Dear design office,

We build and run automated parking garages. Drivers leave their cars on steel pallets with legs, and we need a driverless vehicle that drives under a pallet, lifts it with the car on it, takes it to a bay and sets it down. We expect to need 60 a year.

The pallets are fixed. Their undersides are 370 mm above the floor, with 1,500 mm clear between the rows of legs. They may be lifted only under two cross members, 2,870 mm apart, centre to centre. Each has a position code underneath, on the centre line and 280 mm from the middle. The floor has codes too. The vehicle must be no longer than 4,100 mm, and our car lifts allow it 1,300 kg.

The load is 3,000 kg: a 2,500 kg car, which may stand 60/40 on its axles, and a 500 kg pallet. Lifting should take no more than 12 seconds. While the pallet travels, its legs must stay at least 25 mm off the floor. Aisles are tight, so the vehicle must travel lengthwise and sideways and turn on the spot, at 1 m/s when laden. It should work for three hours between charges and charge itself.

The floors are concrete, with steps of up to 5 mm at the joints. Wet cars drip on everything below them, and tyres throw up spray.

Attendants are sometimes in the aisles. The vehicle must notice a person's ankles in its way and stop short. It needs a stop button on each long side, and it must bear someone stepping on it. If it dies under a car, two people must be able to lower the pallet and tow the vehicle out without lifting it.

Regards,
Garage Systems Engineering

The designer's answer:

**What the pallet and the car ask for**

1. **Height.** The pallet is 370 mm up. I put the lowered pads and the deck at 340 mm and the antenna's tip at 350. That leaves 20 mm to drive under.

2. **Loads.** With the car's axles over the cross members, the heavy end carries 0.6 × 2,500 + 250 = 1,750 kg, or 17.2 kN. With 1,000 kg of vehicle, eight wheels carry 4,000 × 9.81 / 8 = 4.9 kN each on average. The pads overhang the drive units, so a unit at the heavy end sees about 12 kN.

**Where things stand**

3. **Lifts at the ends, drives inboard.** The cross members fix the lifts at ±1,435 mm. Drive units outside them would start at 1,560 mm and need about 520 mm to swivel, which makes 4,160 mm without covers. Inboard, at ±1,050 mm, they allow 3,670 mm overall. Battery and electrics fill the middle.

4. **Frame.** Two 50 × 200 × 4 mm S355 box beams form the spine. The heavy pad stands 385 mm beyond the drive axis: 17.2 kN × 385 mm over 171 cm³ is 39 MPa. Outriggers reach from the spine to the side rails and hold the suspension.

**Moving in every direction at this height**

5. **Four swivelling units with two driven wheels each.** Four mecanum wheels would put 9.8 kN on one small roller at a time, over joints and grit. Two driven units with castors would need about 110 N m a wheel to stop at 1.1 m/s². Eight wheels need half that, and a 2.39 N m servo through 25:1 gives about 54 N m after 10 % losses.

6. **No steering motors.** A unit turns when its wheels run against each other. Under 12 kN, with friction of 0.5 and 80 mm tyres, scrub takes 0.5 × 12,000 × 0.08 / 4 = 120 N m, and rolling at 2 % another 36. The two wheels give 2 × 54 / 0.1 × 0.15 = 162 N m at their rating, and have peak torque in reserve. Their brakes hold the angle, and an absolute encoder reads it. The range is ±135°, with buffers at 140°.

7. **Motors beside the wheels.** Motor and reducer are 252 mm long and must pass the opposite wheel. A 58:58 spur pair of module 2.5 sets them 145 mm from the axle, which leaves 4 mm to the tyre. The gears run in grease in a milled aluminium case with a stainless lid. The price is a ground clearance of only 16 mm beside the tyre.

8. **Rocker and springs.** Each wheel pair rocks ±3° on a 40 mm pin, so both tyres stay loaded. With a stiff frame, a 5 mm step under one unit is shared as about 1.25 mm by each of the four. Coil springs give 670 N/mm a unit. After 8 mm, polyurethane springs join in and make it 2,670. Coils alone would sink 11 mm under the rated 7.36 kN; together they sink 8.7. Four 30 mm bolts guide each unit. At peak drive, 3.2 kN × 0.3 m / 4 bends each by 240 N m, or 90 MPa.

9. **Leads.** They rise through the swivel into a flat cassette, where a loop rolls between a drum and a fence. They then cross the outriggers in 15 mm clamps, for which the deck's raised middle makes room.

**Lifting 90 mm from a flat start**

10. **Screw jacks.** A scissor lift whose arms start at 10° would need 17.2 / tan 10° = 98 kN sideways. Hydraulics would need valves to hold the load and to keep the ends level. At each end one servo drives two Tr40 × 7 jacks through 5:1 and 7:1 gears. They hold the load by themselves and rise at 3,000 / 35 × 7 / 60 = 10 mm/s.

11. **Thrust.** The motor gives 75 kN without losses, and about 18 kN at an assumed 24 % efficiency. The heavy end needs 17.2 kN plus about 0.4 for the beam.

12. **Guides.** Two 40 mm posts at each end take side loads, so the screws bear thrust only. The nuts float 1 mm sideways. The pad plate's apron stays below deck level over the whole stroke, so no shear gap opens, except at the pallet sensor's notch. There the underside of the sensor's tab rises to 261 + 90 = 351 mm, 11 mm above the deck, and could catch a finger on its way down. The tab must sit 15 mm lower, with a 15 mm block between it and the sensor; its underside then stops at 336 mm. With the lift down it would be at 246 mm, so the notch in the outer bulkhead, which ends at 250 mm, must go 15 mm deeper too.

**Seeing, stopping and being rescued**

13. **Sensors.** One camera looks up through a window 280 mm from the middle, and another looks down. A scanner under each nose guards the lane to 1.1 m past the longest overhang of pallet or car. From its top speed of 1.26 m/s the vehicle needs 0.15 s and then 0.72 m, or 0.91 m in all. One more scanner looks out at each side.

14. **Supply.** Travelling laden takes 0.8 kW at the wheels, at 2 % rolling resistance. With losses and controls I allow 1.6 kW without a break. Three hours need 4.8 kWh; the 51.2 V, 150 Ah pack holds 7.7. A contact block under the housing charges it.

15. **Rescue.** A hexagon on the jack's worm winds a lift down, 1 mm a turn. An outside 24 V pack opens the brakes. A hooked rod turns each unit, and a lock screw holds it for towing.

**How it is made, at 60 a year**

- Frame: sawn box sections and laser-cut plate, mostly S355, welded in a jig. The lift beds are milled afterwards to one level.
- Covers: 2 mm sheet, laser-cut, folded and painted. This volume doesn't pay for press tools.
- Saddles, turntables and yokes: welded S355, with bores and seats cut after welding.
- Carriers and gear cases: milled. Axles, posts and hubs: turned. Drive gears: hobbed and case-hardened.
- Lead guides and camera well: sintered PA12, since these numbers don't pay for moulds.
- Bought: servos, reducers, jacks, slewing rings, bearings, tyres, battery, drives, scanners and controllers.

**How it goes together**

1. Weld, machine and coat the frame; press in the guide bolts.
2. Build each drive unit on the bench. Pin the carrier in before the motors block the pin's way.
3. Offer the units up from below and clamp their leads.
4. Fit gearboxes, posts, shafts and jacks from above.
5. Fit plates, housing, electrics and harness, and the battery last.
6. Fit drive cases and skirts, then the lift beams. Run each beam down over both posts before its loose post is tightened.
7. Fit pads, set the lift switches and close the deck.

For service the deck comes off by its screws. The pad screws are reached through side hatches, with the lift down.

**Check against the brief**

- Pallet fit: met. Height 350 mm under 370, width 1,350 between legs at 1,500, pads at 2,870 mm, window at 280 mm.
- Length: met, 3,670 mm.
- Mass: the sums above take 1,000 kg. The parts as drawn add up to nearer 1,160, against 1,300 allowed; to be weighed.
- Payload of 3,000 kg: to be tested. Rated lift thrust has only about 2 % in hand at the heavy end; the motor's peak covers starting. The makers of jacks and gearboxes must confirm the 24 % before release; if it is less, the gear ratio must rise, for which the lifting time has room.
- Lifting time: 9 s at rated speed against 12; to be tested with the full load.
- Legs 25 mm clear: 340 + 90 − 370 = 60 mm, less about 10 mm of spring travel at the heavy end. With the give of tyres and frame I estimate 45 mm; to be tested. A car 100 mm off centre and a hard sideways stop could take another 11 mm. Pads 10 mm thick, with their tops at 325 mm, would leave 19 mm at that moment and miss the target. The pads are therefore 25 mm thick and level with the deck, and the pallet sensors stand 2 mm below their tops. That leaves 19 + 15 = 34 mm, or 29 mm where a leg passes over a 5 mm step; this too is to be tested.
- Lengthwise, sideways and on the spot: the swivel range allows all three. Turning a unit at the heavy end takes about 156 of the 162 N m rated, so this is to be tested.
- 1 m/s laden: wheel speed allows 1.26; to be tested.
- 5 mm steps: within the spring travel; to be tested.
- Three hours and self-charging: 4.8 of 7.7 kWh by calculation; to be tested.
- Drips and spray: to be tested. The deck seams over the electrics are sealed and the well drains, but there is no IP rating. The jack screws have no bellows; whether grease alone keeps rust off them, or they need a guard, has to be settled with their maker.
- Stopping short: missed as yet, for the side scanners, for what the pallet's legs hide and for want of safety-rated scanners. Lengthwise the vehicle needs 0.91 m of 1.1 m, by calculation. If those 1.1 m began at its nose, a pallet or car that overhangs the nose by more than 0.19 m could still touch a person. I therefore set the scanners' fields to reach 1.1 m past the longest overhang wherever the vehicle is heading, turns included, and to shrink as it slows; in tight aisles it will have to creep, and will still halt more often. The pallet's own legs stand in these fields and must be left out of them; what they hide has to be worked out. The side scanners look 165 mm above the floor, at shins rather than ankles. They must move down to ankle height, yet clear the charger's floor contact, which passes under them as the vehicle docks sideways. Whether both can be had, and how much the drive cases then hide, has to be worked out. The scanners drawn are also plain ones: to protect people they must be safety-rated, to performance level d (ISO 3691-4), and whether such scanners fit has to be worked out. Both directions are to be tested.
- Stop buttons: met, one on each long side.
- Stepping on it: ribs carry the middle decks. I estimate 3 mm of sag there under 1 kN. The end decks have no ribs and will give more: their 2 mm sheet spans 485 mm from spine to side rail. Its strength under a foot must be calculated before release, and ribs added if it falls short; then to be tested.
- Rescue: provided for, but slow; to be tested with two people. The units don't follow a pull, so each is set by hand again at every change of direction.
- The jacks have no safety nut. Nobody may stand under the load, and nut wear is a service check. If a thread fails, the pallet drops onto its own legs, by 340 + 90 − 370 = 60 mm at most. That spares the car, but a foot under a leg would be crushed, and attendants are sometimes in the aisles. This stays open: either the jacks get safety nuts, or the buyer must confirm that people are kept away from a lifted pallet.

The model that follows doesn't yet have the lower side scanners, the blocks under the pallet sensors or the deeper notches for their tabs. They hold up its release for building, and so do the points left open above, first of all the question of what the legs hide.

design.py (build123d, millimetres) builds the pieces and their assembly, and ends with product, the parts list, where each made piece names the folder of its shop programs. Its other words: joins: how the copies of a body hold; rolls: how it runs on the floor; cables: drawn only; order: each copy with the way it comes from, and how far; show: about six seconds of the product at work; along: threaded on before the wire is fixed; bends: pressed aside as the other moves; carries: the load of its use; yearly: how many are made in a year; spec: the ratings, loads, sizes and flows of such a product; tools: tool points with their payload. Part 1 of 5:

FILE: design.py
"""Pallet-lifting car parking AGV: a welded frame on four sprung differential drive units, with a screw lift at each end."""

from math import acos, asin, atan2, cos, degrees, hypot, pi, radians, sin, tan

from build123d import *


# Body
HALF_LENGTH, HALF_WIDTH = 1835, 675
CREASE_Z, SKIRT_Z, LIP_Z, LEDGE_Z, STEP = 212, 105, 172, 325, 15
LEAN, PROW, STEP_ANGLE = 22, 9, 45
CORNER_R, SHEET, BEND_R, GAP = 70, 2, 2, 2
TOP = LEDGE_Z - 2 * SHEET
ROOF_Z = LEDGE_Z + STEP - SHEET
SETBACK = SHEET + BEND_R
RIM_INSET = SHEET / cos(radians(LEAN)) + (TOP - CREASE_Z) * tan(radians(LEAN))
DECK_Y, RAISED_Y, FLANGE_Y = 619, 421, 572
DECK_SEAM, SKIRT_SEAM = 770, 1035
TRIM_W, TRIM_H = 12, 7
PLATEAU_TIP, NOTCH_W, NOTCH_L = 1690, 70, 24
WINDOW_X, WINDOW_L, WINDOW_W = 280, 180, 170
WELL_T, WELL_RIM, WELL_PLAY, DRAIN_X, DRAIN_D, LAP_W = 4, 12, 1, 60, 12, 30
PIT_L, PIT_W, PIT_DEPTH, PIT_WALL = 142, 62, 64, 3
SCREW_Y, MID_SCREWS, END_SCREWS = 590, (-740, -260, 260, 740), (805, 1225)
NOSE_SCREWS = [(x, s * y) for x, y in ((1580, SCREW_Y), (1730, 143), (1730, 189)) for s in (-1, 1)]
ANTENNA_AT = (-45, 462)
HATCH_L, HATCH_W, HATCH_R, HATCH_PITCH, HATCH_Z = 128, 80, 8, 114, 267
END_HATCH_X, SIDE_HATCH_X, BACKING = 1545, 155, 3
PANE_Y, PANE_Z, PANE_L, PANE_W, PANE_T = 470, 242, 175, 38, 3
PANEL_X, PANEL_L, PANEL_W, PANEL_Z, CHEEK, CHEEK_T, BROW = -220, 260, 106, 258, 25, 4, 8
PANEL_SCREWS = [(x, y) for x in (-120, 120) for y in (-33, 0)]
FASCIA_Y, FASCIA_W, FASCIA_SCREWS = 28, 44, [(-106, -14), (-106, 14), (20, -14), (106, -14), (106, 14)]
STOP_AT, BUTTONS_AT, METER_AT, METER = (52, -18), [(12, -28), (96, -28)], (-72, -26), (45, 22)
ARCH_X, NICHE_X, NICHE_Z = 990, 100, 200
LOW_SCREW_Z, LIP_SCREW_Z = 132, 186
END_RIBS, ARCH_RIBS, LIP_RIBS = (1075, 1460), (-1015, 1015), (-785, -375, 375, 785)
HOUSING_X, HOUSING_Y, HOUSING_Z = 785, 600, 89
NICHE_Y = HOUSING_Y - SHEET
SCANNER_Z, SOCKET_X, SOCKET_Z = 108, -220, 122
SCANNER_SCREWS, BRACKET_SCREWS = [(x, 30) for x in (-22, 22)], [(x, NICHE_Y - 24) for x in (-70, 70)]
PAD_X, PAD_W, PAD_L, PAD_T, PAD_GAP, PAD_TOP = 1435, 234, 1214, 25, 8, LEDGE_Z + STEP
BAY_IN, BAY_OUT = PAD_X - PAD_W / 2 - PAD_GAP, PAD_X + PAD_W / 2 + PAD_GAP

# The drive case in each wheel arch
COWL_X, COWL_Y, COWL_Z, COWL_TOE, COWL_W, COWL_SLOPE, COWL_LEAN = 868, 595, 74, 100, 150, 100, 30
COWL_DEPTH, COWL_H = COWL_SLOPE * sin(radians(COWL_LEAN)), COWL_SLOPE * cos(radians(COWL_LEAN))
SOLE_T, SOLE_R, SOLE_RIM = 4, 5, 5
STRAP_W, STRAP_JOGGLE, STRAP_PITCH, STRAP_EDGE = 120, 30, 90, 12

# Frame; box sections are width, height, wall
SPINE, RAIL, OUTRIGGER, BEARER = (50, 200, 4), (40, 60, 5), (50, 100, 4), (50, 30, 5)
SPINE_Y, SPINE_Z = 60, TOP - SPINE[1] / 2
SPINE_IN, SPINE_OUT, SPINE_LOW = SPINE_Y - SPINE[0] / 2, SPINE_Y + SPINE[0] / 2, TOP - SPINE[1]
RAIL_IN, RAIL_OUT, RAIL_LOW = SCREW_Y - RAIL[0] / 2, SCREW_Y + RAIL[0] / 2, TOP - RAIL[1]
DUCTS, DUCT_D = (-700, -440, 0, 440, 700), 50
BEARERS, BEARER_Z, PLATE_SCREW_Y = (-610, -135, 135, 610), SPINE_LOW - BEARER[1] / 2, (110, 510)
OUTRIGGER_X, BAR_W, BAR_T, BAR_Z, HOIST_D = 235, 60, 20, 299, 16  # DIN 580 eyebolt M16
GUSSET_L, GUSSET_INSET, PLATEAU_RESTS = 200, 8, (70, 250)
REST_L, REST_W, DECK_RESTS, SEAM_REST_Y = 180, 20, (-1160, -900, -590, -295, 0, 590, 900, 1160), 185
DECK_RIBS, DECK_RIB_T, DECK_RIB_Z, DECK_RIB_GAP = (-740, -440, -150, 150, 440, 740), 3, 300, 4
SHIM_T = 2  # the room between a folded tray and its weldment, on each side
WEB, BULKHEAD_T, NOSE_T, RIB_T, FLOOR_T = 8, 6, 6, 12, 12
FLOOR_Z, FLOOR_Y, WEB_Y, WEB_TOP, BULKHEAD_TOP, NOSE_RIB_Y = 55, 495, 84, 195, 300, 300
BED_SINK, BED_W, BED_Y, BED_R, TOW_X, TOW_Y, TOW_D = 1.5, 220, 136, 32, 160, 130, 26
BED_Z, NOSE_X = FLOOR_Z - BED_SINK, BAY_OUT + BULKHEAD_T
FLOOR_DRAINS = [(x, y) for x in (-95, 95) for y in (-112, 112)]
END_BAR, END_BAR_Z, SENSOR_X, SENSOR_Z, SENSOR_PITCH, SENSOR_DIP = (10, 50), 180, 1705, 218, 70, 5
STIRRUP_L, STIRRUP_W, STIRRUP_H, STIRRUP_Z, STIRRUP_PITCH = 94, 140, 40, 117, 200
SHELF_W, IMU_X, IMU_PITCH, CAMERA_PITCH, CAMERA_L, LENS_D = 130, -100, 56, 46, 50, 44
SHELF_Z, FLOOR_WINDOW, COLLAR_W = SPINE_LOW - NOSE_T, 80, 20
WELL_SCREWS = [(x, y) for x in (-70, 70) for y in (-SPINE_Y, SPINE_Y)]
CLAMP_PITCH, CLAMP_H, CLAMP_SINK, CLAMP_SQUEEZE = 118, 15, 4.5, 0.5
RIBBON_W, MOTOR_RIBBON, ENCODER_RIBBON = 16, 5.5, 3
# A drive unit's leads in the clamp on its outrigger: places, width, thickness
LANES = {"motor": ((-27, -9), RIBBON_W, MOTOR_RIBBON), "encoder": ((9, 27), RIBBON_W, ENCODER_RIBBON), "aux": ((41,), 6, 6), "limit": ((49, -49), 4, 4)}

UNIT_X, UNIT_Y, TRACK = 1050, 350, 300
WHEEL_D, WHEEL_W, RIM_D, TYRE_PRESS = 200, 80, 170, 0.2
AXLE_Z, WHEEL_IN, WHEEL_OUT = WHEEL_D / 2, (TRACK - WHEEL_W) / 2, (TRACK + WHEEL_W) / 2
DISH_IN, DISH_OUT, DISH_DEPTH = 92, 152, 64
JOURNAL, BEARING_D, BEARING_W, BEARING_SPAN = 35, 72, 18.25, 60  # ISO 355 tapered roller bearing 30207
AXLE_D, AXLE_LEAD_IN, SEAL_D, SEAL_W, AXLE_END = 50, 2, 45, 8, 180
MODULE, PINION_TEETH, GEAR_TEETH, GEAR_W, GEAR_IN, BACKLASH = 2.5, 58, 58, 16, 87, 0.15
GEAR_BORE, GEAR_PCD = 84, 108
VEE_D, VEE_W, VEE_GRIP = 150, 8, 0.8  # V-ring V-150L
CENTRES, CASE_RISE = MODULE * (PINION_TEETH + GEAR_TEETH) / 2, 6
MOTOR_X, MOTOR_UP = CENTRES * cos(radians(CASE_RISE)), CENTRES * sin(radians(CASE_RISE))
SERVO, SERVO_L, SERVO_SPIGOT, SERVO_PCD, SERVO_SHAFT, SERVO_FLANGE, SERVO_CAP = 80, 160, 70, 90, 19, 8, 22  # 80 mm servo flange
POWER_PLUG, ENCODER_PLUG, HUB_SCREW_AT = (-12, 52, -62), (16, 48, -105), (-14, 3, 17)
REDUCER_RATIO, REDUCER_L, REDUCER_SPIGOT, REDUCER_PCD, SHAFT_D, SHAFT_L, SHAFT_COLLAR = 25, 92, 60, 70, 20, 40, 4
PINION_HUB, PINION_END, PINION_HOLE, PINION_PCD = 40, SHAFT_L + 2, 30, 88
KEY, KEY_L, KEY_DEPTH, KEYWAY_TO = 6, 22, 3.5, 12.8  # DIN 6885 key on a 20 mm shaft
BLOCK_X, BLOCK_Y, BLOCK_LOW, BLOCK_STEP, BLOCK_TOP, NECK_Y, BLOCK_PITCH = 40, 75, -42, 40, 98, 34, 54
MOTOR_PLATE_T, CASE_H, CASE_R, CASE_CORNER, POCKET_D, POCKET_WAIST, LUG_X = 10, 29, 84, 12, 155, 90, 24
PLATE_OUT = BLOCK_Y + MOTOR_PLATE_T
GUARD_T, GUARD_IN, CAP_D = 3, BLOCK_Y + CASE_H, 50
# The gear case's tail is square to the floor; its nose, with four of the lid's screws and the eye, rises by CASE_RISE about the axle.
CASE_TAIL = [(-52, CASE_R), (-CASE_R, 52), (-CASE_R, -52), (-52, -CASE_R), (4, -CASE_R)]
CASE_NOSE = [(CENTRES + 44, -CASE_R), (CENTRES + CASE_R, -44), (CENTRES + CASE_R, 35), (CENTRES + 35, CASE_R)]
TAIL_SCREWS = [(-63, s * 63) for s in (-1, 1)]
LID_SCREWS = [(CENTRES / 2, -72), (CENTRES + 59, -59), (CENTRES + 32, 77), (CENTRES / 2, 72)]
EYE_D, EYE_AT, EYE_CORNER = 10, (CENTRES + 66, CASE_CORNER - CASE_R), (CENTRES + 76, -CASE_R)
PIN_Z, PIN_D, ROCK, ROCKER_BUSH_D, ROCKER_BUSH_L, ROCKER_FLANGE = 165, 40, 3, 50, 40, 5
YOKE_IN, YOKE_PLATE, YOKE_STOCK, YOKE_FACE, YOKE_R = BLOCK_X + ROCKER_FLANGE + 0.3, 20, 2, 35, 38
YOKE_T = YOKE_PLATE - YOKE_STOCK
YOKE_OUT = YOKE_IN + YOKE_T
KEEPER_T, KEEPER_EDGE, KEEPER_SCREWS = 6, 14, [(-20, 29), (20, 29)]
TABLE_Z, TABLE_T, TABLE_D, LEAD_Y, LEAD_D = 212, 18, 190, 48, 40
MAST_D, MAST_T, MAST_FOOT, MAST_SCREWS, STEM_X = 146, 9, 8, [(-8, 0), (30, 0)], 14
MAST_Z = TABLE_Z + TABLE_T + 4
LUG_TOP = PIN_Z - AXLE_Z + (TABLE_Z - PIN_Z - PLATE_OUT * sin(radians(ROCK))) / cos(radians(ROCK))
RING_BORE, RING_RACE, RING_D, RING_H, RING_STEP, INNER_PCD, OUTER_PCD = 143, 196, 249, 29, 5, 165, 227
SADDLE_T, RING_SINK = 15, 2
RING_Z = TABLE_Z + TABLE_T - RING_STEP
SADDLE_TOP = RING_Z + RING_SINK
SADDLE_Z, DISC_Z = SADDLE_TOP - SADDLE_T, TABLE_Z + TABLE_T + RING_H
LOCK_R, LOCK_SKEW, LOCK_L, LOCK_GAP, LOCK_HOLES, LOCK_DEPTH = 155, 15, 80, 3, 12, 10
LOCK_Z, WAIST_Y = (SADDLE_Z + RING_Z) / 2, LOCK_R / cos(radians(LOCK_SKEW))
SADDLE_QUARTER = [(150, 65), (200, 160), (200, 215), (95, 215), (66, WAIST_Y - 66 * tan(radians(LOCK_SKEW)))]
TRAY_POSTS, TRAY_POST_H, TRAY_HALF, CLINCH_D = [(x, y) for x in (-140, 140) for y in (-140, 140)], 55, 152, 5.4
TRAY_TOP = SADDLE_TOP + TRAY_POST_H + SHEET
MAST_H, STACK = TRAY_TOP - MAST_Z, 2 * (MOTOR_RIBBON + ENCODER_RIBBON)
DRUM_R, FENCE_R, FENCE_H, FENCE_ARC, EXIT_ANGLE, LOOP_ANGLE = 42, 148, 20, 310, 225, 290
GRIP_PITCH, GRIP_L, GRIP_SINK = 31, 16, 6.5
SPRING_X, SPRING_Y, SPRING_D, SPRING_WIRE, SPRING_COILS = 170, 185, 60, 9, 3
SPRING_L, DROOP, BUMP = BAR_Z - SADDLE_TOP, 3, 16
# A unit rides on 670 N/mm for 8 mm, and then on 2,670 N/mm with its four helper springs, which also damp it. The rated load sinks it 8.7 mm.
HELPER_X, HELPER_D, HELPER_L = 110, 50, 64
GUIDE_BOLT_D, GUIDE_BOLT_PLAY, SPRING_BUSH_D, SPRING_BUSH_L = 30, 0.15, 34, 20  # ISO 3547 wrapped bush
SLEEVE_D, SLEEVE_COLLAR, DROOP_WASHER_T = 40, 4, 4
SLEEVE_Z = SADDLE_Z - SLEEVE_COLLAR
DISC_MODULE, DISC_TEETH, SENSE_TEETH, DISC_T, ARM_T, ARM_W, ARM_R = 2, 120, 40, 8, 6, 30, 180
ENCODER_X, ENCODER_SPIGOT, ENCODER_PCD, ENCODER_SHAFT = -DISC_MODULE * (DISC_TEETH + SENSE_TEETH) / 2, 36, 48, 10  # 58 mm clamping flange
SWIVEL, STOP_R, BUFFER_D, BUFFER_H, POST_H, BRIDGE_T, SENSE_SCREW_Z = 135, 150, 30, 20, 21, 5, 14
POST_SPIGOT, POST_SINK = 16, 4
SWIVEL_TRIP, SWIVEL_STOP, SWITCH_R = SWIVEL + 2, SWIVEL + 5, 170
BRIDGE_Z = SADDLE_TOP + POST_H
BUFFER_ANGLE, SWITCH_ANGLE = SWIVEL_STOP + degrees(asin((ARM_W + BUFFER_D) / 2 / STOP_R)), SWIVEL_TRIP + degrees(asin(ARM_W / 2 / SWITCH_R))

# Lift
PAYLOAD, STROKE, OVERRUN, LEAD, JACK_RATIO, BEVEL_RATIO = 3000, 90, 8, 7, 7, 5
BEAM, PAD_PLATE_T, APRON_R, APRON_Z, PAD_SCREWS = (150, 100, 4), 4, 5, 217, (82, 98)
BEAM_L = PAD_L - 2 * (PAD_PLATE_T + SHIM_T + NOSE_T)
BEAM_TOP = PAD_TOP - PAD_T - PAD_PLATE_T
BEAM_LOW = BEAM_TOP - BEAM[1]
JACK_Y, JACK_PITCH, JACK_FOOT, JACK_W, SPINDLE_D, SPINDLE_TOP = 400, (192, 104), 18, 140, 40, 305
WORM_X, WORM_Z, WORM_COLLAR = -56, 55, 74
SEAT_BLANK, SEAT, SEAT_BORE, NUT_PCD, NUT_L, NUT_FLANGE, ROOF_HOLE, ACCESS_D = 20, (BEAM[0] + 10, 116), 65, 86, 60, 20, 60, 18
SLIDE_T, NUT_FLOAT, NUT_END_PLAY, SHOULDER_D, SHOULDER_L, SHOULDER_THREAD = 2, 1, 0.2, 10, 25, 13  # ISO 7379 shoulder screw 10 x 25
SEAT_T = SHOULDER_L - NUT_END_PLAY - BEAM[2] - SLIDE_T
NUT_Z, FLOAT_HOLE = BEAM_LOW - SEAT_T - SLIDE_T, SHOULDER_D + 2 * NUT_FLOAT
POST_Y, POST_D, POST_PILOT, GUIDE_BUSH_D, GUIDE_Z, GUIDE_L, GUIDE_LIP, COLLAR_T = 200, 40, 30, 50, 112, 80, 5, 10
POST_TOP = GUIDE_Z + GUIDE_L + GUIDE_LIP + STROKE + OVERRUN
FOOT_D, FOOT_T, FOOT_PCD, FOOT_H, POST_FLOAT = 112, 14, 86, 48, 1
POST_HEAD, HEAD_T, HEAD_SINK, PILOT_L = 48, 4.5, 5, 9
BEVEL, BEVEL_NECK, BEVEL_PITCH, BEVEL_THREAD, BEVEL_COLLAR = 100, 90, (80, 80), 17, 53
BEVEL_BED = (200, BEVEL + 30)
CROSS_SEAT, CROSS_D, COUPLING_L, COUPLING_D = 25, 25, 66, 40
COUPLING_STARTS = (BEVEL_COLLAR, JACK_Y - WORM_COLLAR - COUPLING_L)
CROSS_START, CROSS_END = COUPLING_STARTS[0] + COUPLING_L - CROSS_SEAT, COUPLING_STARTS[1] + CROSS_SEAT
LIMIT_Y, FLAG_W, FLAG_H = 120, 30, 10
LIMITS = [(-LIMIT_Y, APRON_Z - OVERRUN / 2), (LIMIT_Y, APRON_Z - FLAG_H + STROKE + OVERRUN / 2)]
SLIDER, SLIDER_PITCH, SLIDER_TRAVEL = (64, 34), 42, 6
SHIELD_Y, SHIELD_L, SHIELD_GAP, SHIELD_SCREWS = 293, 70, 4, [(-42, -20), (-42, 20)]
SHIELD_Z = WORM_Z + COUPLING_D / 2 + SHIELD_GAP
FEELER_X, FEELER_Z, FEELER_PITCH = BAY_OUT + NOTCH_L / 2, 267, 44

# Electrics
PLATE_X, PLATE_Y, PLATE_T = 700, (95, 525), 6
PLATE_TOP = SPINE_LOW + PLATE_T
VENT_W, VENT_R, VENTS = 300, 30, ((-265, 160), (0, 200), (265, 160))  # under the battery: place, length
BATTERY, BATTERY_Y, BATTERY_EAR = (760, 370, 170), 310, 4
POLE_X, POLE_Y, POLE_Z = 40, 190, SPINE_Z + 1
CHARGER_Y, CHARGER_STUD, CHARGER_T = -345, 40, 20
EAR, EAR_T, PLUG_H, SOCKET_H = 8, 5, 14, 9
BOARD, BOARD_PITCH, BOARD_AT, BOARD_LIFT = (150, 90, 1.6), (70, 80), (-260, -455), 10
BOARD_PLUGS = {"supply": (-52, 33), "bus": (-24, 33), "charge": (22, 33), "precharge": (50, 33), "pallet 1": (-54, -33), "pallet 2": (-34, -33),
               "meter": (-15, -33), "button 1": (22, -33), "button 2": (50, -33)}
ISOLATOR, ISOLATOR_L, ISOLATOR_DEEP, ISOLATOR_PITCH, ISOLATOR_BOSS, KNOB_D, HANGER_PITCH = 72, 42, 120, (88, 30), 30, 46, 110
ISOLATOR_STUDS = {"in": (18, 0, 12), "out": (-18, 0, 12), "charge": (0, 20, 12), "aux": (0, -16, 6)}
# Bought cases: size, then each plug's place and lead diameter
CASES = {
    "Servo drive": ((175, 100, 36), {"motor": (62, -30, 10), "encoder": (62, -6, 6), "limit": (62, 14, 4), "aux": (62, 34, 6), "supply": (-62, -28, 9),
                                     "bus in": (-62, 28, 6), "bus out": (-42, 28, 6), "logic in": (-22, -28, 7), "logic out": (-2, -28, 7), "off in": (16, 0, 5), "off out": (34, 0, 5)}),
    "Distributor": ((110, 120, 45), {"plus": (-35, 30, 12), "minus": (-35, -5, 12), "return": (-35, -40, 12), "aux": (0, -44, 6),
                                     "dump plus": (0, 30, 9), "dump minus": (0, -5, 9), **{k: (36, 44 - 22 * k, 9) for k in range(5)}}),
    "Contactor": ((80, 64, 58), {"in": (24, 14, 12), "out": (-24, 14, 12), "link": (-24, -14, 12), "coil": (4, -18, 5), "bridge": (26, -18, 6)}),
    "Main fuse": ((90, 56, 40), {"in": (-28, -10, 12), "out": (28, -10, 12)}),
    "Charge fuse": ((90, 56, 40), {"in": (28, -10, 12), "out": (-28, -10, 12)}),
    "Brake chopper": ((180, 80, 60), {"plus": (40, 15, 9), "minus": (70, 15, 9)}),
    "Control fuse": ((66, 30, 30), {"in": (22, 0, 6), "out": (0, 0, 6), "precharge": (-22, 0, 6)}),
    "Precharge unit": ((80, 40, 30), {"bridge": (-22, 0, 6), "feed": (0, 0, 6), "coil": (22, 0, 5)}),
    "Converter": ((160, 70, 40), {"plus": (66, -15, 6), "minus": (66, 15, 6), "out": (-66, 0, 7)}),
    "Terminal block": ((120, 56, 45), {name: (-45 + 30 * (k % 4), 14 - 28 * (k // 4), 7) for k, name in enumerate(
        ("logic 2", "in", "service", "logic 1", "computer", "board", "safety", "motion"))}),
    "Computer": ((180, 110, 55), {name: (-70 + 28 * k, 35, 6) for k, name in enumerate(("radio", "down", "imu", "up", "net", "supply"))}),
    "Motion controller": ((150, 100, 45), {name: (-60 + 20 * k, 30, 6) for k, name in enumerate(("supply", "net", "board", "safety", "battery", "bus 2", "bus 1"))}),
    "Safety controller": ((150, 70, 58), {name: (-60 + 24 * (k % 6), 22 - 22 * (k // 6), 6) for k, name in enumerate(
        ("eye 3", "eye 4", "supply", "charge", "eye 2", "eye 1", "scanner 4", "off 2", "coil", "bus", "off 1", "scanner 3", "request", "stop 1", "scanner 1", "stop 2", "scanner 2"))}),
}

# ISO 262 coarse pitches and ISO 273 clearance holes
PITCH = {3: 0.5, 4: 0.7, 5: 0.8, 6: 1, 8: 1.25, 10: 1.5, 12: 1.75, 16: 2}
CLEAR = {3: 3.4, 4: 4.5, 5: 5.5, 6: 6.6, 8: 9, 10: 11, 12: 13.5}
PRESS, CUP_PRESS, CONE_PLAY, SLIP, RUN, PIN_PLAY, POST_PLAY = 0.05, 0.04, 0.02, 0.03, 0.06, 0.12, 0.25

UP, DOWN = (Align.CENTER, Align.CENTER, Align.MIN), (Align.CENTER, Align.CENTER, Align.MAX)
CUT = Mode.SUBTRACT
ALONG_X, ALONG_Y, FRONT, FLIP = Location(Plane.YZ), Rot(-90, 0, 0), Location(Plane.XZ), Rot(180, 0, 0)


# Places

def spots(points, z=0):
    return [Pos(x, y, z) for x, y in points]


def circle_of(pcd, count, start=0, z=0):
    return [Rot(0, 0, start + 360 * k / count) * Pos(pcd / 2, 0, z) for k in range(count)]


def corners_of(along, across, z=0):
    return [Pos(i * along / 2, j * across / 2, z) for i in (-1, 1) for j in (-1, 1)]


def pair_of(pitch, z=0):
    return [Pos(i * pitch / 2, 0, z) for i in (-1, 1)]


def risen(points):
    """Points of a gear case's nose, turned up about the axle."""
    return [tuple((Rot(0, 0, CASE_RISE) * p).position)[:2] for p in spots(points)]


def on_skirt(crease, z):
    """The place on the skirt's outer face at height z, above or below a place on the crease whose -y looks outward."""
    return crease * Rot(90 - (LEAN if z > CREASE_Z else -LEAN), 0, 0) * Pos(0, (z - CREASE_Z) / cos(radians(LEAN)))


def on_side(x, z, side=-1):
    return on_skirt(Pos(x, side * HALF_WIDTH, CREASE_Z) * Rot(0, 0, 90 + 90 * side), z)


def on_prow(y, z):
    return on_skirt(Pos(HALF_LENGTH - abs(y) * tan(radians(PROW)), y, CREASE_Z) * Rot(0, 0, 90 + (PROW if y > 0 else -PROW)), z)


def seen_from(home, places):
    return [home.inverse() * p for p in places]


ENDS = [Rot(0, 0, 0), Rot(0, 0, 180)]
UNITS = [e * Pos(UNIT_X, y) for e in ENDS for y in (-UNIT_Y, UNIT_Y)]
HALVES = [u * h for u in UNITS for h in ENDS]
WHEELS = [h * Pos(0, 0, AXLE_Z) * FRONT for h in HALVES]
MOTOR_SEAT, GUARD_SCREWS = Pos(MOTOR_X, MOTOR_UP), TAIL_SCREWS + risen(LID_SCREWS)
REDUCERS = [w * MOTOR_SEAT * Pos(0, 0, BLOCK_Y) for w in WHEELS]
PINIONS = [r * Rot(0, 0, (180 + CASE_RISE * (PINION_TEETH + GEAR_TEETH)) / PINION_TEETH) for r in REDUCERS]
ARCHES = [e * Pos(s * COWL_X, -COWL_Y, COWL_Z) * FRONT for e in ENDS for s in (-1, 1)]
STRAP_SCREWS = [Pos(0, TOP - RAIL[1] / 2 - COWL_Z) * p for p in pair_of(STRAP_PITCH, RAIL_OUT + SOLE_T - COWL_Y)]
PINS = [u * Pos(0, 0, PIN_Z) * ALONG_X for u in UNITS]
SPRING_SEATS, HELPER_SEATS = corners_of(2 * SPRING_X, 2 * SPRING_Y), corners_of(2 * HELPER_X, 2 * SPRING_Y)
SPRINGS = [u * p * Pos(0, 0, SADDLE_TOP) for u in UNITS for p in SPRING_SEATS]
BUFFERS = [Rot(0, 0, s * BUFFER_ANGLE) * Pos(STOP_R, 0) for s in (-1, 1)]
SWITCHES = [Pos((Rot(0, 0, s * SWITCH_ANGLE) * Pos(SWITCH_R, 0)).position) for s in (-1, 1)]
ENCODERS = [u * Pos(ENCODER_X, 0, BRIDGE_Z) for u in UNITS]
SENSE_PINIONS = [u * Pos(ENCODER_X, 0, DISC_Z + 0.5) * Rot(0, 0, 180 + 180 / SENSE_TEETH) for u in UNITS]
CLAMPS = [u * Pos(-OUTRIGGER_X, 0, TOP) * Rot(0, 0, 90) for u in UNITS]
GRIP, EXIT_GRIP = Pos(-DRUM_R - STACK / 2, 0), Rot(0, 0, EXIT_ANGLE) * Pos(FENCE_R - STACK / 2, 0)
GRIPS = [u * Pos(0, 0, TRAY_TOP) * g for u in UNITS for g in (GRIP, EXIT_GRIP)]
LOCK_SEATS = [Rot(0, 0, s * (90 + LOCK_SKEW)) * Pos(LOCK_R, 0, LOCK_Z) * ALONG_X for s in (-1, 1)]
LOCKS = [u * LOCK_SEATS[k % 2] for k, u in enumerate(UNITS)]
JACKS = [e * Pos(PAD_X, y, BED_Z) for e in ENDS for y in (-JACK_Y, JACK_Y)]
NUTS = [j * Pos(0, 0, NUT_Z - BED_Z) for j in JACKS]
POSTS = [e * Pos(PAD_X, y) for e in ENDS for y in (-POST_Y, POST_Y)]
BEVELS = [e * Pos(PAD_X + WORM_X, 0, BED_Z + WORM_Z) for e in ENDS]
CROSS_SHAFTS = [b * h * ALONG_Y * Rot(0, 0, -90) for b in BEVELS for h in ENDS[::-1]]
SHIELDS = [e * Pos(PAD_X + WORM_X, s * SHIELD_Y, BED_Z) for e in ENDS for s in (-1, 1)]
KEY_SEATS = (CROSS_START + KEY_L / 2 + 2, CROSS_END - KEY_L / 2 - 2)
APRON_SCREWS = [Pos(PAD_X + x, 0, HATCH_Z) * e * Pos(0, -PAD_L / 2) * FRONT for e in ENDS for x in PAD_SCREWS]
REDUCER_INPUT, BEVEL_INPUT = Pos(0, 0, -REDUCER_L), Pos(BEVEL_NECK, 0) * ENDS[1] * ALONG_X
MOTORS = [r * REDUCER_INPUT for r in REDUCERS] + [b * BEVEL_INPUT for b in BEVELS]
HUB_SCREW = Pos(*HUB_SCREW_AT) * ALONG_Y
SLIDERS = [e * Pos(NOSE_X, y, z) * ALONG_X for e in ENDS for y, z in LIMITS]
FEELERS = [e * Pos(FEELER_X, 0, FEELER_Z) * Rot(0, 0, 90) for e in ENDS]
EYES = [e * Pos(SENSOR_X, s * PANE_Y, SENSOR_Z) * Rot(0, SENSOR_DIP, 0) * Rot(0, 0, 90) for e in ENDS for s in (-1, 1)]
WELL = Pos(WINDOW_X, 0, TOP)
CAMERAS = [WELL * Pos(0, 0, -PIT_DEPTH), Pos(-WINDOW_X, 0, SHELF_Z + NOSE_T) * FLIP]
IMU = Pos(IMU_X - WINDOW_X, 0, SHELF_Z + NOSE_T)
STIRRUPS = [e * Pos(NOSE_X + STIRRUP_L, 0, STIRRUP_Z) * ALONG_X * FLIP for e in ENDS]
SCANNERS = [e * Pos(0, -NICHE_Y, SCANNER_Z) * FRONT for e in ENDS] + [s * Pos(0, -STIRRUP_H / 2) * Rot(0, 180, 0) for s in STIRRUPS]
SOCKETS = [e * Pos(SOCKET_X, -HOUSING_Y, SOCKET_Z) * FRONT for e in ENDS]
HOUSING_SCREWS = [e * Pos(x, -HOUSING_Y, BEARER_Z) * FRONT for e in ENDS for x in BEARERS]
END_HATCHES = [on_side(END_HATCH_X, HATCH_Z, s) for s in (-1, 1)]
SIDE_HATCH = on_side(SIDE_HATCH_X, HATCH_Z)
HATCHES = [e * h for e in ENDS for h in END_HATCHES] + [e * SIDE_HATCH for e in ENDS]
PANES = [on_prow(s * PANE_Y, PANE_Z) for s in (-1, 1)]
BAND_SCREWS = [on_side(x, LOW_SCREW_Z, s) for s in (-1, 1) for x in END_RIBS]
SKIRT_SCREWS = [on_side(x, LOW_SCREW_Z) for x in ARCH_RIBS] + [on_side(x, LIP_SCREW_Z) for x in LIP_RIBS]
DECK_SCREWS = [(x, -SCREW_Y) for x in MID_SCREWS] + [(x, s * SCREW_Y) for x in END_SCREWS for s in (-1, 1)] + NOSE_SCREWS
RECESS = on_side(PANEL_X, PANEL_Z)
PANEL = RECESS * Pos(0, 0, CHEEK_T - CHEEK)
PANELS, FASCIA = [e * PANEL for e in ENDS], PANEL * Pos(0, FASCIA_Y)
CONTROLS = [(0, STOP_AT), (0, BUTTONS_AT[0]), (0, BUTTONS_AT[1]), (0, METER_AT), (1, STOP_AT), (1, METER_AT)]
ENTRIES = [ENDS[k] * Pos(PANEL_X + at[0], -HOUSING_Y, (PANEL * Pos(*at, -48)).position.Z) * FRONT for k, at in CONTROLS]
SEAM_RUNS = [(LAP_W / 2 - DECK_SEAM, WINDOW_X - WINDOW_L / 2 - WELL_RIM), (WINDOW_X + WINDOW_L / 2 + WELL_RIM, DECK_SEAM - LAP_W / 2)]
BAND_HOME, RIM_HOME, SKIRT_HOME = Pos(SKIRT_SEAM, 0, CREASE_Z), Pos(SKIRT_SEAM, 0, TOP), Pos(0, -FLANGE_Y, TOP)
RIB_HOME = Pos(RIB_T / 2, -RAIL_OUT, CREASE_Z) * Rot(0, 0, 180) * ALONG_X
BOARD_HOME = Pos(*BOARD_AT, PLATE_TOP + BOARD_LIFT)
BOARD_HOLES = [(i * BOARD_PITCH[0], j * BOARD_PITCH[1] / 2) for i in (-1, 0, 1) for j in (-1, 1)]
CHARGER = Pos(0, CHARGER_Y, HOUSING_Z)
FLOOR_SCREWS = [Pos(x, s * CHARGER_Y, HOUSING_Z) * FLIP for s, bearers in ((-1, BEARERS), (1, BEARERS[::3])) for x in bearers]
ISOLATOR_HOME, HANGER_HOME = SIDE_HATCH * Pos(0, 0, -ISOLATOR_DEEP), Pos(SIDE_HATCH_X, 2 - SCREW_Y, RAIL_LOW - BACKING)
ISOLATOR_SCREWS = [ISOLATOR_HOME * p * FLIP for p in corners_of(*ISOLATOR_PITCH)]
CASE_PLACES = {name: [Pos(x, y, PLATE_TOP) * Rot(0, 0, turn) for x, y, turn in places] for name, places in {
    "Servo drive": [(570, -440, 0), (570, -310, 0), (570, 310, 0), (570, 440, 0), (-570, 440, 180), (-570, 310, 180), (-570, -310, 180), (-570, -440, 180), (570, -180, 0), (-570, -180, 180)],
    "Distributor": [(345, -195, 0), (-345, -195, 180)], "Contactor": [(-190, -190, 0), (190, -190, 0)], "Main fuse": [(0, -180, 0)],
    "Charge fuse": [(175, -275, 0)], "Brake chopper": [(340, -465, 0)], "Terminal block": [(-140, -362, 0)],
    "Control fuse": [(170, -350, 0)], "Precharge unit": [(-160, -290, 0)], "Converter": [(10, -270, 0)], "Computer": [(-335, -330, 0)],
    "Motion controller": [(330, -350, 0)], "Safety controller": [(-30, -455, 0)]}.items()}


# Features

def outline(points, radius=0):
    """A polygon, its corners rounded."""
    turning = sum(a[0] * b[1] - a[1] * b[0] for a, b in zip(points, [*points[1:], points[0]]))
    with BuildSketch() as sketch:
        Polygon(*(points if turning > 0 else points[::-1]), align=None)
        if radius:
            fillet(sketch.vertices(), radius)
    return sketch.sketch


def slab(length, width, radius=0):
    with BuildSketch() as sketch:
        RectangleRounded(length, width, radius) if radius else Rectangle(length, width)
    return sketch.sketch


def both_sides(points):
    """Half an outline on +y, completed by its mirror image."""
    return [*points, *((x, -y) for x, y in reversed(points) if y)]


def prow(start, inset, home=0):
    """The corners of the plan from x = start to the tip, inset from the crease."""
    y, tip = HALF_WIDTH - inset, HALF_LENGTH - inset / cos(radians(PROW))
    return both_sides([(tip - home, 0), (tip - y * tan(radians(PROW)) - home, y), (start - home, y)])


def round_prow(start, inset, home):
    with BuildSketch() as sketch:
        add(outline(prow(start, inset, home)))
        fillet(sketch.vertices().group_by(Axis.X)[1], max(CORNER_R + RIM_INSET - inset, 15))
    return sketch.sketch


def box_section(width, height, wall):
    """EN 10219 hollow section."""
    with BuildSketch() as sketch:
        RectangleRounded(width, height, 2 * wall)
        RectangleRounded(width - 2 * wall, height - 2 * wall, wall, mode=CUT)
    return sketch.sketch


def drill(places, d, depth):
    with Locations(*places):
        Cylinder(d / 2, depth, align=DOWN, mode=CUT)


def tap_blind(places, d, depth):
    drill(places, d, depth)
    drill(places, round(d - PITCH[d], 1), depth + 3 * PITCH[d])


def countersink(places, d, depth):
    """The seat of an ISO 10642 screw."""
    drill(places, CLEAR[d], depth)
    with Locations(*places):
        Cone(d / 2, 1.12 * d, 0.62 * d, align=DOWN, mode=CUT)


def window(places, length, width, radius, depth):
    for place in places:
        extrude(place * slab(length, width, radius), -depth, mode=CUT)


def rod(places, d, length, align=UP):
    with Locations(*places):
        Cylinder(d / 2, length, align=align)


def block(places, length, width, height, radius=0):
    for place in places:
        extrude(place * slab(length, width, radius), height)


def turned(start, outside, bore=(), edge=0.5, mode=Mode.ADD):
    """A body of revolution about z. Outside and bore are steps (diameter, to z) from start; outer corners are chamfered by edge."""
    def stairs(steps):
        levels = [start, *(z for _, z in steps)]
        return [(d / 2, z) for (d, _), low, high in zip(steps, levels, levels[1:]) for z in (low, high)]
    corners = [Vector(p) for p in stairs(outside) + stairs(bore or [(0, outside[-1][1])])[::-1]]
    points = []
    for before, at, after in zip(corners[-1:] + corners, corners, corners[1:] + corners[:1]):
        a, b = at - before, after - at
        size = min(edge, 0.4 * a.length, 0.4 * b.length)
        points += [at - a.normalized() * size, at + b.normalized() * size] if size and at.X and a.cross(b).Z > 0 else [at]
    revolve(Plane.XZ * outline([(p.X, p.Y) for p in points]), Axis.Z, mode=mode)


def gear_outline(module, teeth):
    """Involute teeth of 20 degrees, the first on +x."""
    pitch, pressure = module * teeth / 2, radians(20)
    base, root, tip = pitch * cos(pressure), pitch - 1.25 * module, pitch + module

    def flank(k, side, r):
        roll = acos(min(base / r, 1))
        half = (pi * module / 2 - BACKLASH) / (2 * pitch) + tan(pressure) - pressure - tan(roll) + roll
        return r * cos(2 * pi * k / teeth + side * half), r * sin(2 * pi * k / teeth + side * half)
    edges = []
    for k in range(teeth):
        edges += [Edge.make_three_point_arc(*(flank(k, -1, r) for r in (root, pitch, tip))), Edge.make_line(flank(k, -1, tip), flank(k, 1, tip)),
                  Edge.make_three_point_arc(*(flank(k, 1, r) for r in (tip, pitch, root))), Edge.make_line(flank(k, 1, root), flank(k + 1, -1, root))]
    return Face(Wire(edges))


def keyway(start, length):
    window([Pos(KEYWAY_TO / 2, 0, start + length)], KEYWAY_TO, KEY, 0, length)


def flange(flat, a, b, angle, shape, t=SHEET, radius=BEND_R):
    """A bend and its flange to the left of the edge a-b of the sheet that lies on flat. shape: a length, or an outline from a. Gives the flange's own flat."""
    length, radius = hypot(b[0] - a[0], b[1] - a[1]), max(radius, t)
    edge = flat * Pos(*a) * Rot(0, 0, degrees(atan2(b[1] - a[1], b[0] - a[0])))
    centre = Pos(0, 0, t + radius if angle > 0 else -radius)
    hinge = Axis((0, 0, 0), (angle, 0, 0)).located(edge * centre)
    revolve(edge * Pos(length / 2, 0, t / 2) * FRONT * slab(length, t), hinge, abs(angle))
    bent = edge * centre * Rot(angle, 0, 0) * centre.inverse()
    extrude(bent * outline(shape if isinstance(shape, list) else [(0, 0), (length, 0), (length, shape), (0, shape)]), t)
    return bent


def deck_lip(a, b):
    """A stiffening lip that folds down flush with the edge a-b and stands on the frame, with a relief at each end."""
    length = hypot(b[0] - a[0], b[1] - a[1])
    edge = Pos(*a) * Rot(0, 0, degrees(atan2(b[1] - a[1], b[0] - a[0])))
    window([edge * Pos(length / 2, 0, SHEET)], length, 2 * SETBACK, 0, SHEET)
    window([edge * Pos(x, 0, SHEET) for x in (-SHEET / 2, length + SHEET / 2)], SHEET, 2 * (SETBACK + SHEET), 0.45 * SHEET, SHEET)
    flange(edge, (0, -SETBACK), (length, -SETBACK), -90, ROOF_Z - TOP - BEND_R)


def deck_step(a, b):
    """The slope and the ledge outside the raised deck's edge a-b."""
    turn, radii = radians(STEP_ANGLE), 2 * BEND_R + SHEET
    slope = (STEP - radii * (1 - cos(turn))) / sin(turn)
    ramp = flange(Pos(), a, b, -STEP_ANGLE, slope)
    flange(ramp, (0, slope), (abs(b[0] - a[0]), slope), STEP_ANGLE, DECK_Y - RAISED_Y - radii * sin(turn) - slope * cos(turn))


def skirt_band(height):
    """The sheet that leans in from the crease round one end, upward or downward."""
    with BuildPart() as room:
        extrude(outline(prow(0, SHEET / cos(radians(LEAN)), SKIRT_SEAM)), abs(height), taper=LEAN)
        split(bisect_by=Plane.YZ.offset(GAP / 2))
        ridges = room.edges().filter_by(lambda e: e.center().X > GAP and 1 < e.center().Z < abs(height) - 1).sort_by(Axis.X)
        fillet(ridges[:2], CORNER_R)
        fillet(room.edges().filter_by(lambda e: abs(e.center().Y) < 1).sort_by(Axis.X)[-1], BEND_R)
        if height < 0:
            mirror(about=Plane.XY, mode=Mode.REPLACE)
    return Solid.thicken(Shell(room.faces().filter_by(lambda f: 0.1 < abs(f.normal_at().Z) < 0.9)), SHEET)


def trim_section():
    with BuildSketch() as sketch:
        Rectangle(TRIM_W, TRIM_H, align=(Align.CENTER, Align.MIN))
        fillet(sketch.vertices().group_by(Axis.Y)[-1], 0.4 * TRIM_W)
    return sketch.sketch


def hex_socket(top, across, depth):
    with BuildSketch(Plane.XY.offset(top)) as sketch:
        RegularPolygon(across / 2, 6, major_radius=False)
    extrude(sketch.sketch, -depth, mode=CUT)


def hexagon(start, across, length):
    with BuildSketch(Plane.XY.offset(start)) as sketch:
        RegularPolygon(across / 2, 6, major_radius=False)
    extrude(sketch.sketch, length)


def shaft_key(start, length=KEY_L):
    block([Pos(SHAFT_D / 2 - KEY_DEPTH + KEY / 2, 0, start)], KEY, KEY, length)


# Covers

def make_middle_deck(window_x):
    half = DECK_SEAM - GAP / 2
    with BuildPart() as part:
        extrude(outline([(-half, GAP / 2), (half, GAP / 2), (half, RAISED_Y), (-half, RAISED_Y)]), SHEET)
        deck_step((-half, RAISED_Y), (half, RAISED_Y))
        window([Pos(window_x, 0, SHEET)], WINDOW_L, WINDOW_W, 4, SHEET)
        drill(spots([(x, SCREW_Y) for x in MID_SCREWS]), CLEAR[8], STEP)
        if window_x > 0:
            drill(spots([ANTENNA_AT]), 12.5, STEP)
        for run in SEAM_RUNS:
            start, end = sorted(x * window_x / WINDOW_X for x in run)
            deck_lip((end, GAP / 2), (start, GAP / 2))
    return part.part


def make_far_deck():
    return make_middle_deck(WINDOW_X)


def make_near_deck():
    return make_middle_deck(-WINDOW_X)


def make_deck_rib():
    """Stitched under a middle deck. It stands on the spine beam and carries a person's step to there and to the side rail."""
    heel, knee, toe = SPINE_Y - 10, SPINE_OUT + DECK_RIB_GAP, RAIL_IN - DECK_RIB_GAP
    crest, seat, low = RAISED_Y - 1, TOP - ROOF_Z, DECK_RIB_Z - ROOF_Z
    with BuildPart() as part:
        extrude(outline([(heel, 0), (crest, 0), (crest + STEP, -STEP), (toe, -STEP), (toe, low), (knee, low), (knee, seat), (heel, seat)], 3), DECK_RIB_T)
    return part.part


def make_end_deck():
    start, end, lip = GAP / 2, BAY_IN - DECK_SEAM, RAISED_Y - 12
    with BuildPart() as part:
        extrude(outline(both_sides([(end, RAISED_Y), (start, RAISED_Y)])), SHEET)
        deck_step((start, RAISED_Y), (end, RAISED_Y))
        deck_step((end, -RAISED_Y), (start, -RAISED_Y))
        deck_lip((end, lip), (end, -lip))
        drill(spots([(x - DECK_SEAM, s * SCREW_Y) for x in END_SCREWS for s in (-1, 1)]), CLEAR[8], STEP)
    return part.part


def plateau(grown=0):
    tip, y = PLATEAU_TIP - BAY_OUT + grown, RAISED_Y + grown
    return both_sides([(tip, 0), (tip - y * tan(radians(PROW)), y), (0, y)])


def make_nose_cover():
    with BuildPart() as part:
        extrude(round_prow(BAY_OUT, HALF_WIDTH - DECK_Y, BAY_OUT), SHEET)
        extrude(outline(plateau(8)), SHEET, mode=CUT)
        drill(spots([(x - BAY_OUT, y) for x, y in NOSE_SCREWS], SHEET), CLEAR[8], SHEET)
    return part.part


def make_nose_plateau():
    turn, corners = radians(STEP_ANGLE), [Vector(p) for p in plateau()]
    slope = (STEP - SHEET - BEND_R * (1 - cos(turn))) / sin(turn)
    run = BEND_R * sin(turn) + slope * cos(turn)
    shoulder, tip = run * tan(radians(90 - PROW) / 2), run * tan(radians(PROW))
    with BuildPart() as part:
        extrude(outline(plateau()), SHEET)
        for i, j, first, last in ((2, 1, 0, shoulder), (1, 0, shoulder, tip), (0, 4, tip, shoulder), (4, 3, shoulder, 0)):
            way = (corners[j] - corners[i]).normalized() * 0.5
            a, b = corners[i] + way * bool(first), corners[j] - way * bool(last)
            length = (b - a).length
            flange(Pos(), (a.X, a.Y), (b.X, b.Y), -STEP_ANGLE, [(0, 0), (length, 0), (length + last, slope), (-first, slope)])
        window([Pos(0, 0, SHEET)], 2 * NOTCH_L, NOTCH_W, 3, SHEET)
    return part.part


def make_upper_band():
    with BuildPart() as part:
        add(skirt_band(TOP - CREASE_Z))
        window(seen_from(BAND_HOME, END_HATCHES), HATCH_L + GAP, HATCH_W + GAP, HATCH_R + GAP / 2, 2 * SHEET)
        window(seen_from(BAND_HOME, PANES), PANE_L, PANE_W, 2, 2 * SHEET)
    return part.part


def make_lower_band():
    with BuildPart() as part:
        add(skirt_band(SKIRT_Z - CREASE_Z))
        drill(seen_from(BAND_HOME, BAND_SCREWS), CLEAR[8], 2 * SHEET)
    return part.part


def make_skirt_rim():
    with BuildPart() as part:
        extrude(round_prow(SKIRT_SEAM + GAP / 2, RIM_INSET, SKIRT_SEAM), SHEET)
        extrude(round_prow(SKIRT_SEAM, HALF_WIDTH - FLANGE_Y, SKIRT_SEAM), SHEET, mode=CUT)
        window([Pos(PAD_X - SKIRT_SEAM, 0, SHEET)], BAY_OUT - BAY_IN, PAD_L + 2 * PAD_GAP, 2, SHEET)
        drill(spots([(x - SKIRT_SEAM, y) for x, y in DECK_SCREWS if x > SKIRT_SEAM], SHEET), CLEAR[8], SHEET)
    return part.part


def make_side_skirt():
    half, lean = SKIRT_SEAM - GAP / 2, radians(LEAN)
    top_back, crease_back = SETBACK * tan(radians(90 - LEAN) / 2), SETBACK * tan(lean)
    rise = TOP + SHEET - CREASE_Z
    shelf = HALF_WIDTH - rise * tan(lean) - top_back - FLANGE_Y
    upper = rise / cos(lean) - top_back - crease_back
    hem = [(half, SKIRT_Z), (ARCH_X, SKIRT_Z), (ARCH_X, LIP_Z), (NICHE_X - 10, LIP_Z), (NICHE_X - 30, NICHE_Z)]
    hem = [(half + s * x, (CREASE_Z - z) / cos(lean) - crease_back) for s in (1, -1) for x, z in hem[::s]]
    with BuildPart() as part:
        block([Pos(0, -shelf / 2)], 2 * half, shelf, SHEET)
        facet = flange(Pos(), (half, -shelf), (-half, -shelf), LEAN - 90, upper)
        flange(facet, (0, upper), (2 * half, upper), -2 * LEAN, [(0, 0), (2 * half, 0), *hem])
        drill(spots([(x, FLANGE_Y - SCREW_Y) for x in (*MID_SCREWS, -END_SCREWS[0], END_SCREWS[0])], SHEET), CLEAR[8], SHEET)
        drill(seen_from(SKIRT_HOME, SKIRT_SCREWS), 7, SHEET)
        window(seen_from(SKIRT_HOME, [SIDE_HATCH]), HATCH_L + GAP, HATCH_W + GAP, HATCH_R + GAP / 2, SHEET)
        with BuildPart(mode=CUT):
            opening = facet * Pos(half - PANEL_X - PANEL_L / 2, 0)
            extrude(opening * outline([(0, BROW), (PANEL_L, BROW), (PANEL_L, upper), (0, upper)]), SHEET)
            flange(opening, (0, upper), (PANEL_L, upper), -2 * LEAN, 1)
    return part.part

def make_side_trim():
    with BuildPart() as part:
        extrude(ALONG_X * trim_section(), SKIRT_SEAM - GAP / 2, both=True)
    return part.part


def make_end_trim():
    tip, left, start, end, right = prow(SKIRT_SEAM + GAP / 2, HALF_WIDTH - DECK_Y - TRIM_W / 2 - 0.5, SKIRT_SEAM)
    with BuildPart() as part:
        with BuildLine() as path:
            Polyline(start, left, tip, right, end)
            fillet(path.vertices().group_by(Axis.X)[1], CORNER_R + RIM_INSET - HALF_WIDTH + start[1])
            fillet(path.vertices().sort_by(Axis.X)[-1], TRIM_W)
        sweep(Pos(*start) * ALONG_X * trim_section(), path.wire())
    return part.part


def make_hatch():
    with BuildPart() as part:
        extrude(slab(HATCH_L, HATCH_W, HATCH_R), SHEET)
        drill(pair_of(HATCH_PITCH, SHEET), CLEAR[3], SHEET)
    return part.part


def make_hatch_frame():
    with BuildPart() as part:
        extrude(slab(HATCH_L + 24, HATCH_W + 14, HATCH_R), BACKING)
        window([Pos(0, 0, BACKING)], HATCH_PITCH - 16, HATCH_W - 12, HATCH_R, BACKING)
        drill(pair_of(HATCH_PITCH, BACKING), 3, BACKING)
    return part.part


def make_nose_pane():
    with BuildPart() as part:
        extrude(slab(PANE_L + 16, PANE_W + 20, 4), PANE_T)
    return part.part


def panel_blank():
    extrude(slab(PANEL_L - 1, PANEL_W, 3), SHEET)
    drill(spots(PANEL_SCREWS, SHEET), CLEAR[4], SHEET)
    drill(spots([STOP_AT], SHEET), 22.3, SHEET)  # IEC 60947-5-1 D22


def make_control_panel():
    with BuildPart() as part:
        panel_blank()
        drill(spots(BUTTONS_AT, SHEET), 16.2, SHEET)  # IEC 60947-5-1 D16
        window(spots([METER_AT], SHEET), METER[0] + 0.3, METER[1] + 0.3, 0, SHEET)  # IEC 61554 48 x 24
        drill([Pos(0, FASCIA_Y) * p for p in spots(FASCIA_SCREWS, SHEET)], 3, SHEET)
    return part.part


def make_panel_cover():
    with BuildPart() as part:
        extrude(slab(PANEL_L - 4, FASCIA_W, 2), SHEET)
        drill(spots(FASCIA_SCREWS, SHEET), CLEAR[3], SHEET)
    return part.part


def make_service_panel():
    with BuildPart() as part:
        panel_blank()
        drill(spots([METER_AT], SHEET), 16.2, SHEET)
    return part.part


def make_recess_cheek():
    """One cheek fits either side of the recess."""
    with BuildPart() as part:
        extrude(outline([(0, 0), (CHEEK, 0), (CHEEK, CHEEK_T), (CHEEK_T, CHEEK_T), (CHEEK_T, CHEEK), (0, CHEEK)]), PANEL_W / 2 - 13, both=True)
        x, z = PANEL_SCREWS[0]
        drill([Pos(PANEL_L / 2 + CHEEK_T + x, 0, s * z) * FRONT for s in (-1, 0, 1)], 4, CHEEK_T)
    return part.part


def make_housing():
    x, y, wall = HOUSING_X - SETBACK, HOUSING_Y - SETBACK, RAIL_LOW - 1 - HOUSING_Z - SETBACK
    home, sill, slot = Pos(0, 0, HOUSING_Z), SPINE_LOW - 1 - HOUSING_Z - SETBACK, SPINE_OUT + 2
    with BuildPart() as part:
        extrude(slab(2 * x, 2 * y), SHEET)
        for end in ENDS:
            flange(end, (1 - x, y), (x - 1, y), 90, wall)
            profile = [(y - 1, 0), (y - 1, wall), (slot, wall), (slot, sill)]
            flange(end, (x, y - 1), (x, 1 - y), 90, [(y - 1 + s * u, v) for s in (1, -1) for u, v in profile[::s]])
        for end in ENDS:
            window([end * Pos(0, -HOUSING_Y, NICHE_Z - HOUSING_Z)], 2 * NICHE_X, 2 * (SETBACK + 2 * BACKING), 0, NICHE_Z)
            drill([end * p for p in spots(BRACKET_SCREWS, SHEET)], CLEAR[3], SHEET)
        drill(seen_from(home, ENTRIES), 20, SHEET)
        window([Pos(SIDE_HATCH_X, -HOUSING_Y, RAIL_LOW - HOUSING_Z) * FRONT], 13, 46, 6, SHEET)
        drill(corners_of(2 * x - 60, 2 * y - 60, SHEET) + corners_of(x, 2 * y - 60, SHEET), 6.5, SHEET)  # drains
        drill(seen_from(home, HOUSING_SCREWS), CLEAR[8], SHEET)
        drill(seen_from(home, FLOOR_SCREWS), 6, SHEET)
        drill(seen_from(home, SOCKETS), 16.2, SHEET)
        window([Pos(-WINDOW_X, 0, SHEET)], FLOOR_WINDOW, FLOOR_WINDOW, 10, SHEET)
        drill([Pos(WINDOW_X + DRAIN_X, 0, SHEET)], DRAIN_D + 0.5, SHEET)
        drill([Pos(0, CHARGER_Y) * p for p in pair_of(2 * CHARGER_STUD, SHEET)], 26, SHEET)
        drill([Pos(0, CHARGER_Y) * p for p in pair_of(2 * BEARERS[2], SHEET)], CLEAR[6], SHEET)
    return part.part


def make_drive_case():
    """A drive unit's outer case: a sloped front between two splayed cheeks. It fills the wheel arch, and keeps feet out of the nip between gear case and housing."""
    spread = (COWL_W - COWL_TOE) / 2
    foot = hypot(COWL_DEPTH, spread)
    turn, rake = acos(cos(radians(COWL_LEAN)) * spread / foot), atan2(COWL_H, foot)
    low, high = (BEND_R * tan(turn / 2) * v for v in (1 / tan(rake) + spread / COWL_SLOPE, tan(rake) - spread / COWL_SLOPE))
    with BuildPart() as part:
        extrude(outline([(-COWL_TOE / 2, 0), (COWL_TOE / 2, 0), (COWL_W / 2, COWL_SLOPE), (-COWL_W / 2, COWL_SLOPE)]), SHEET)
        for s, corner in ((-1, rake), (1, pi / 2 - rake)):
            up = Vector(s * spread, COWL_SLOPE).normalized()
            a, b = (Vector(s * COWL_TOE / 2, 0) + up * low, Vector(s * COWL_W / 2, COWL_SLOPE) - up * high)[::-s]
            length = (b - a).length
            near, far = length * cos(corner) - SOLE_R, length * sin(corner) - SOLE_R
            cheek = [(0, 0), (length, 0), (length - far * sin(corner), far * cos(corner)), (near * cos(corner), near * sin(corner))]
            flange(Pos(), (a.X, a.Y), (b.X, b.Y), -degrees(turn), cheek)
    return part.part
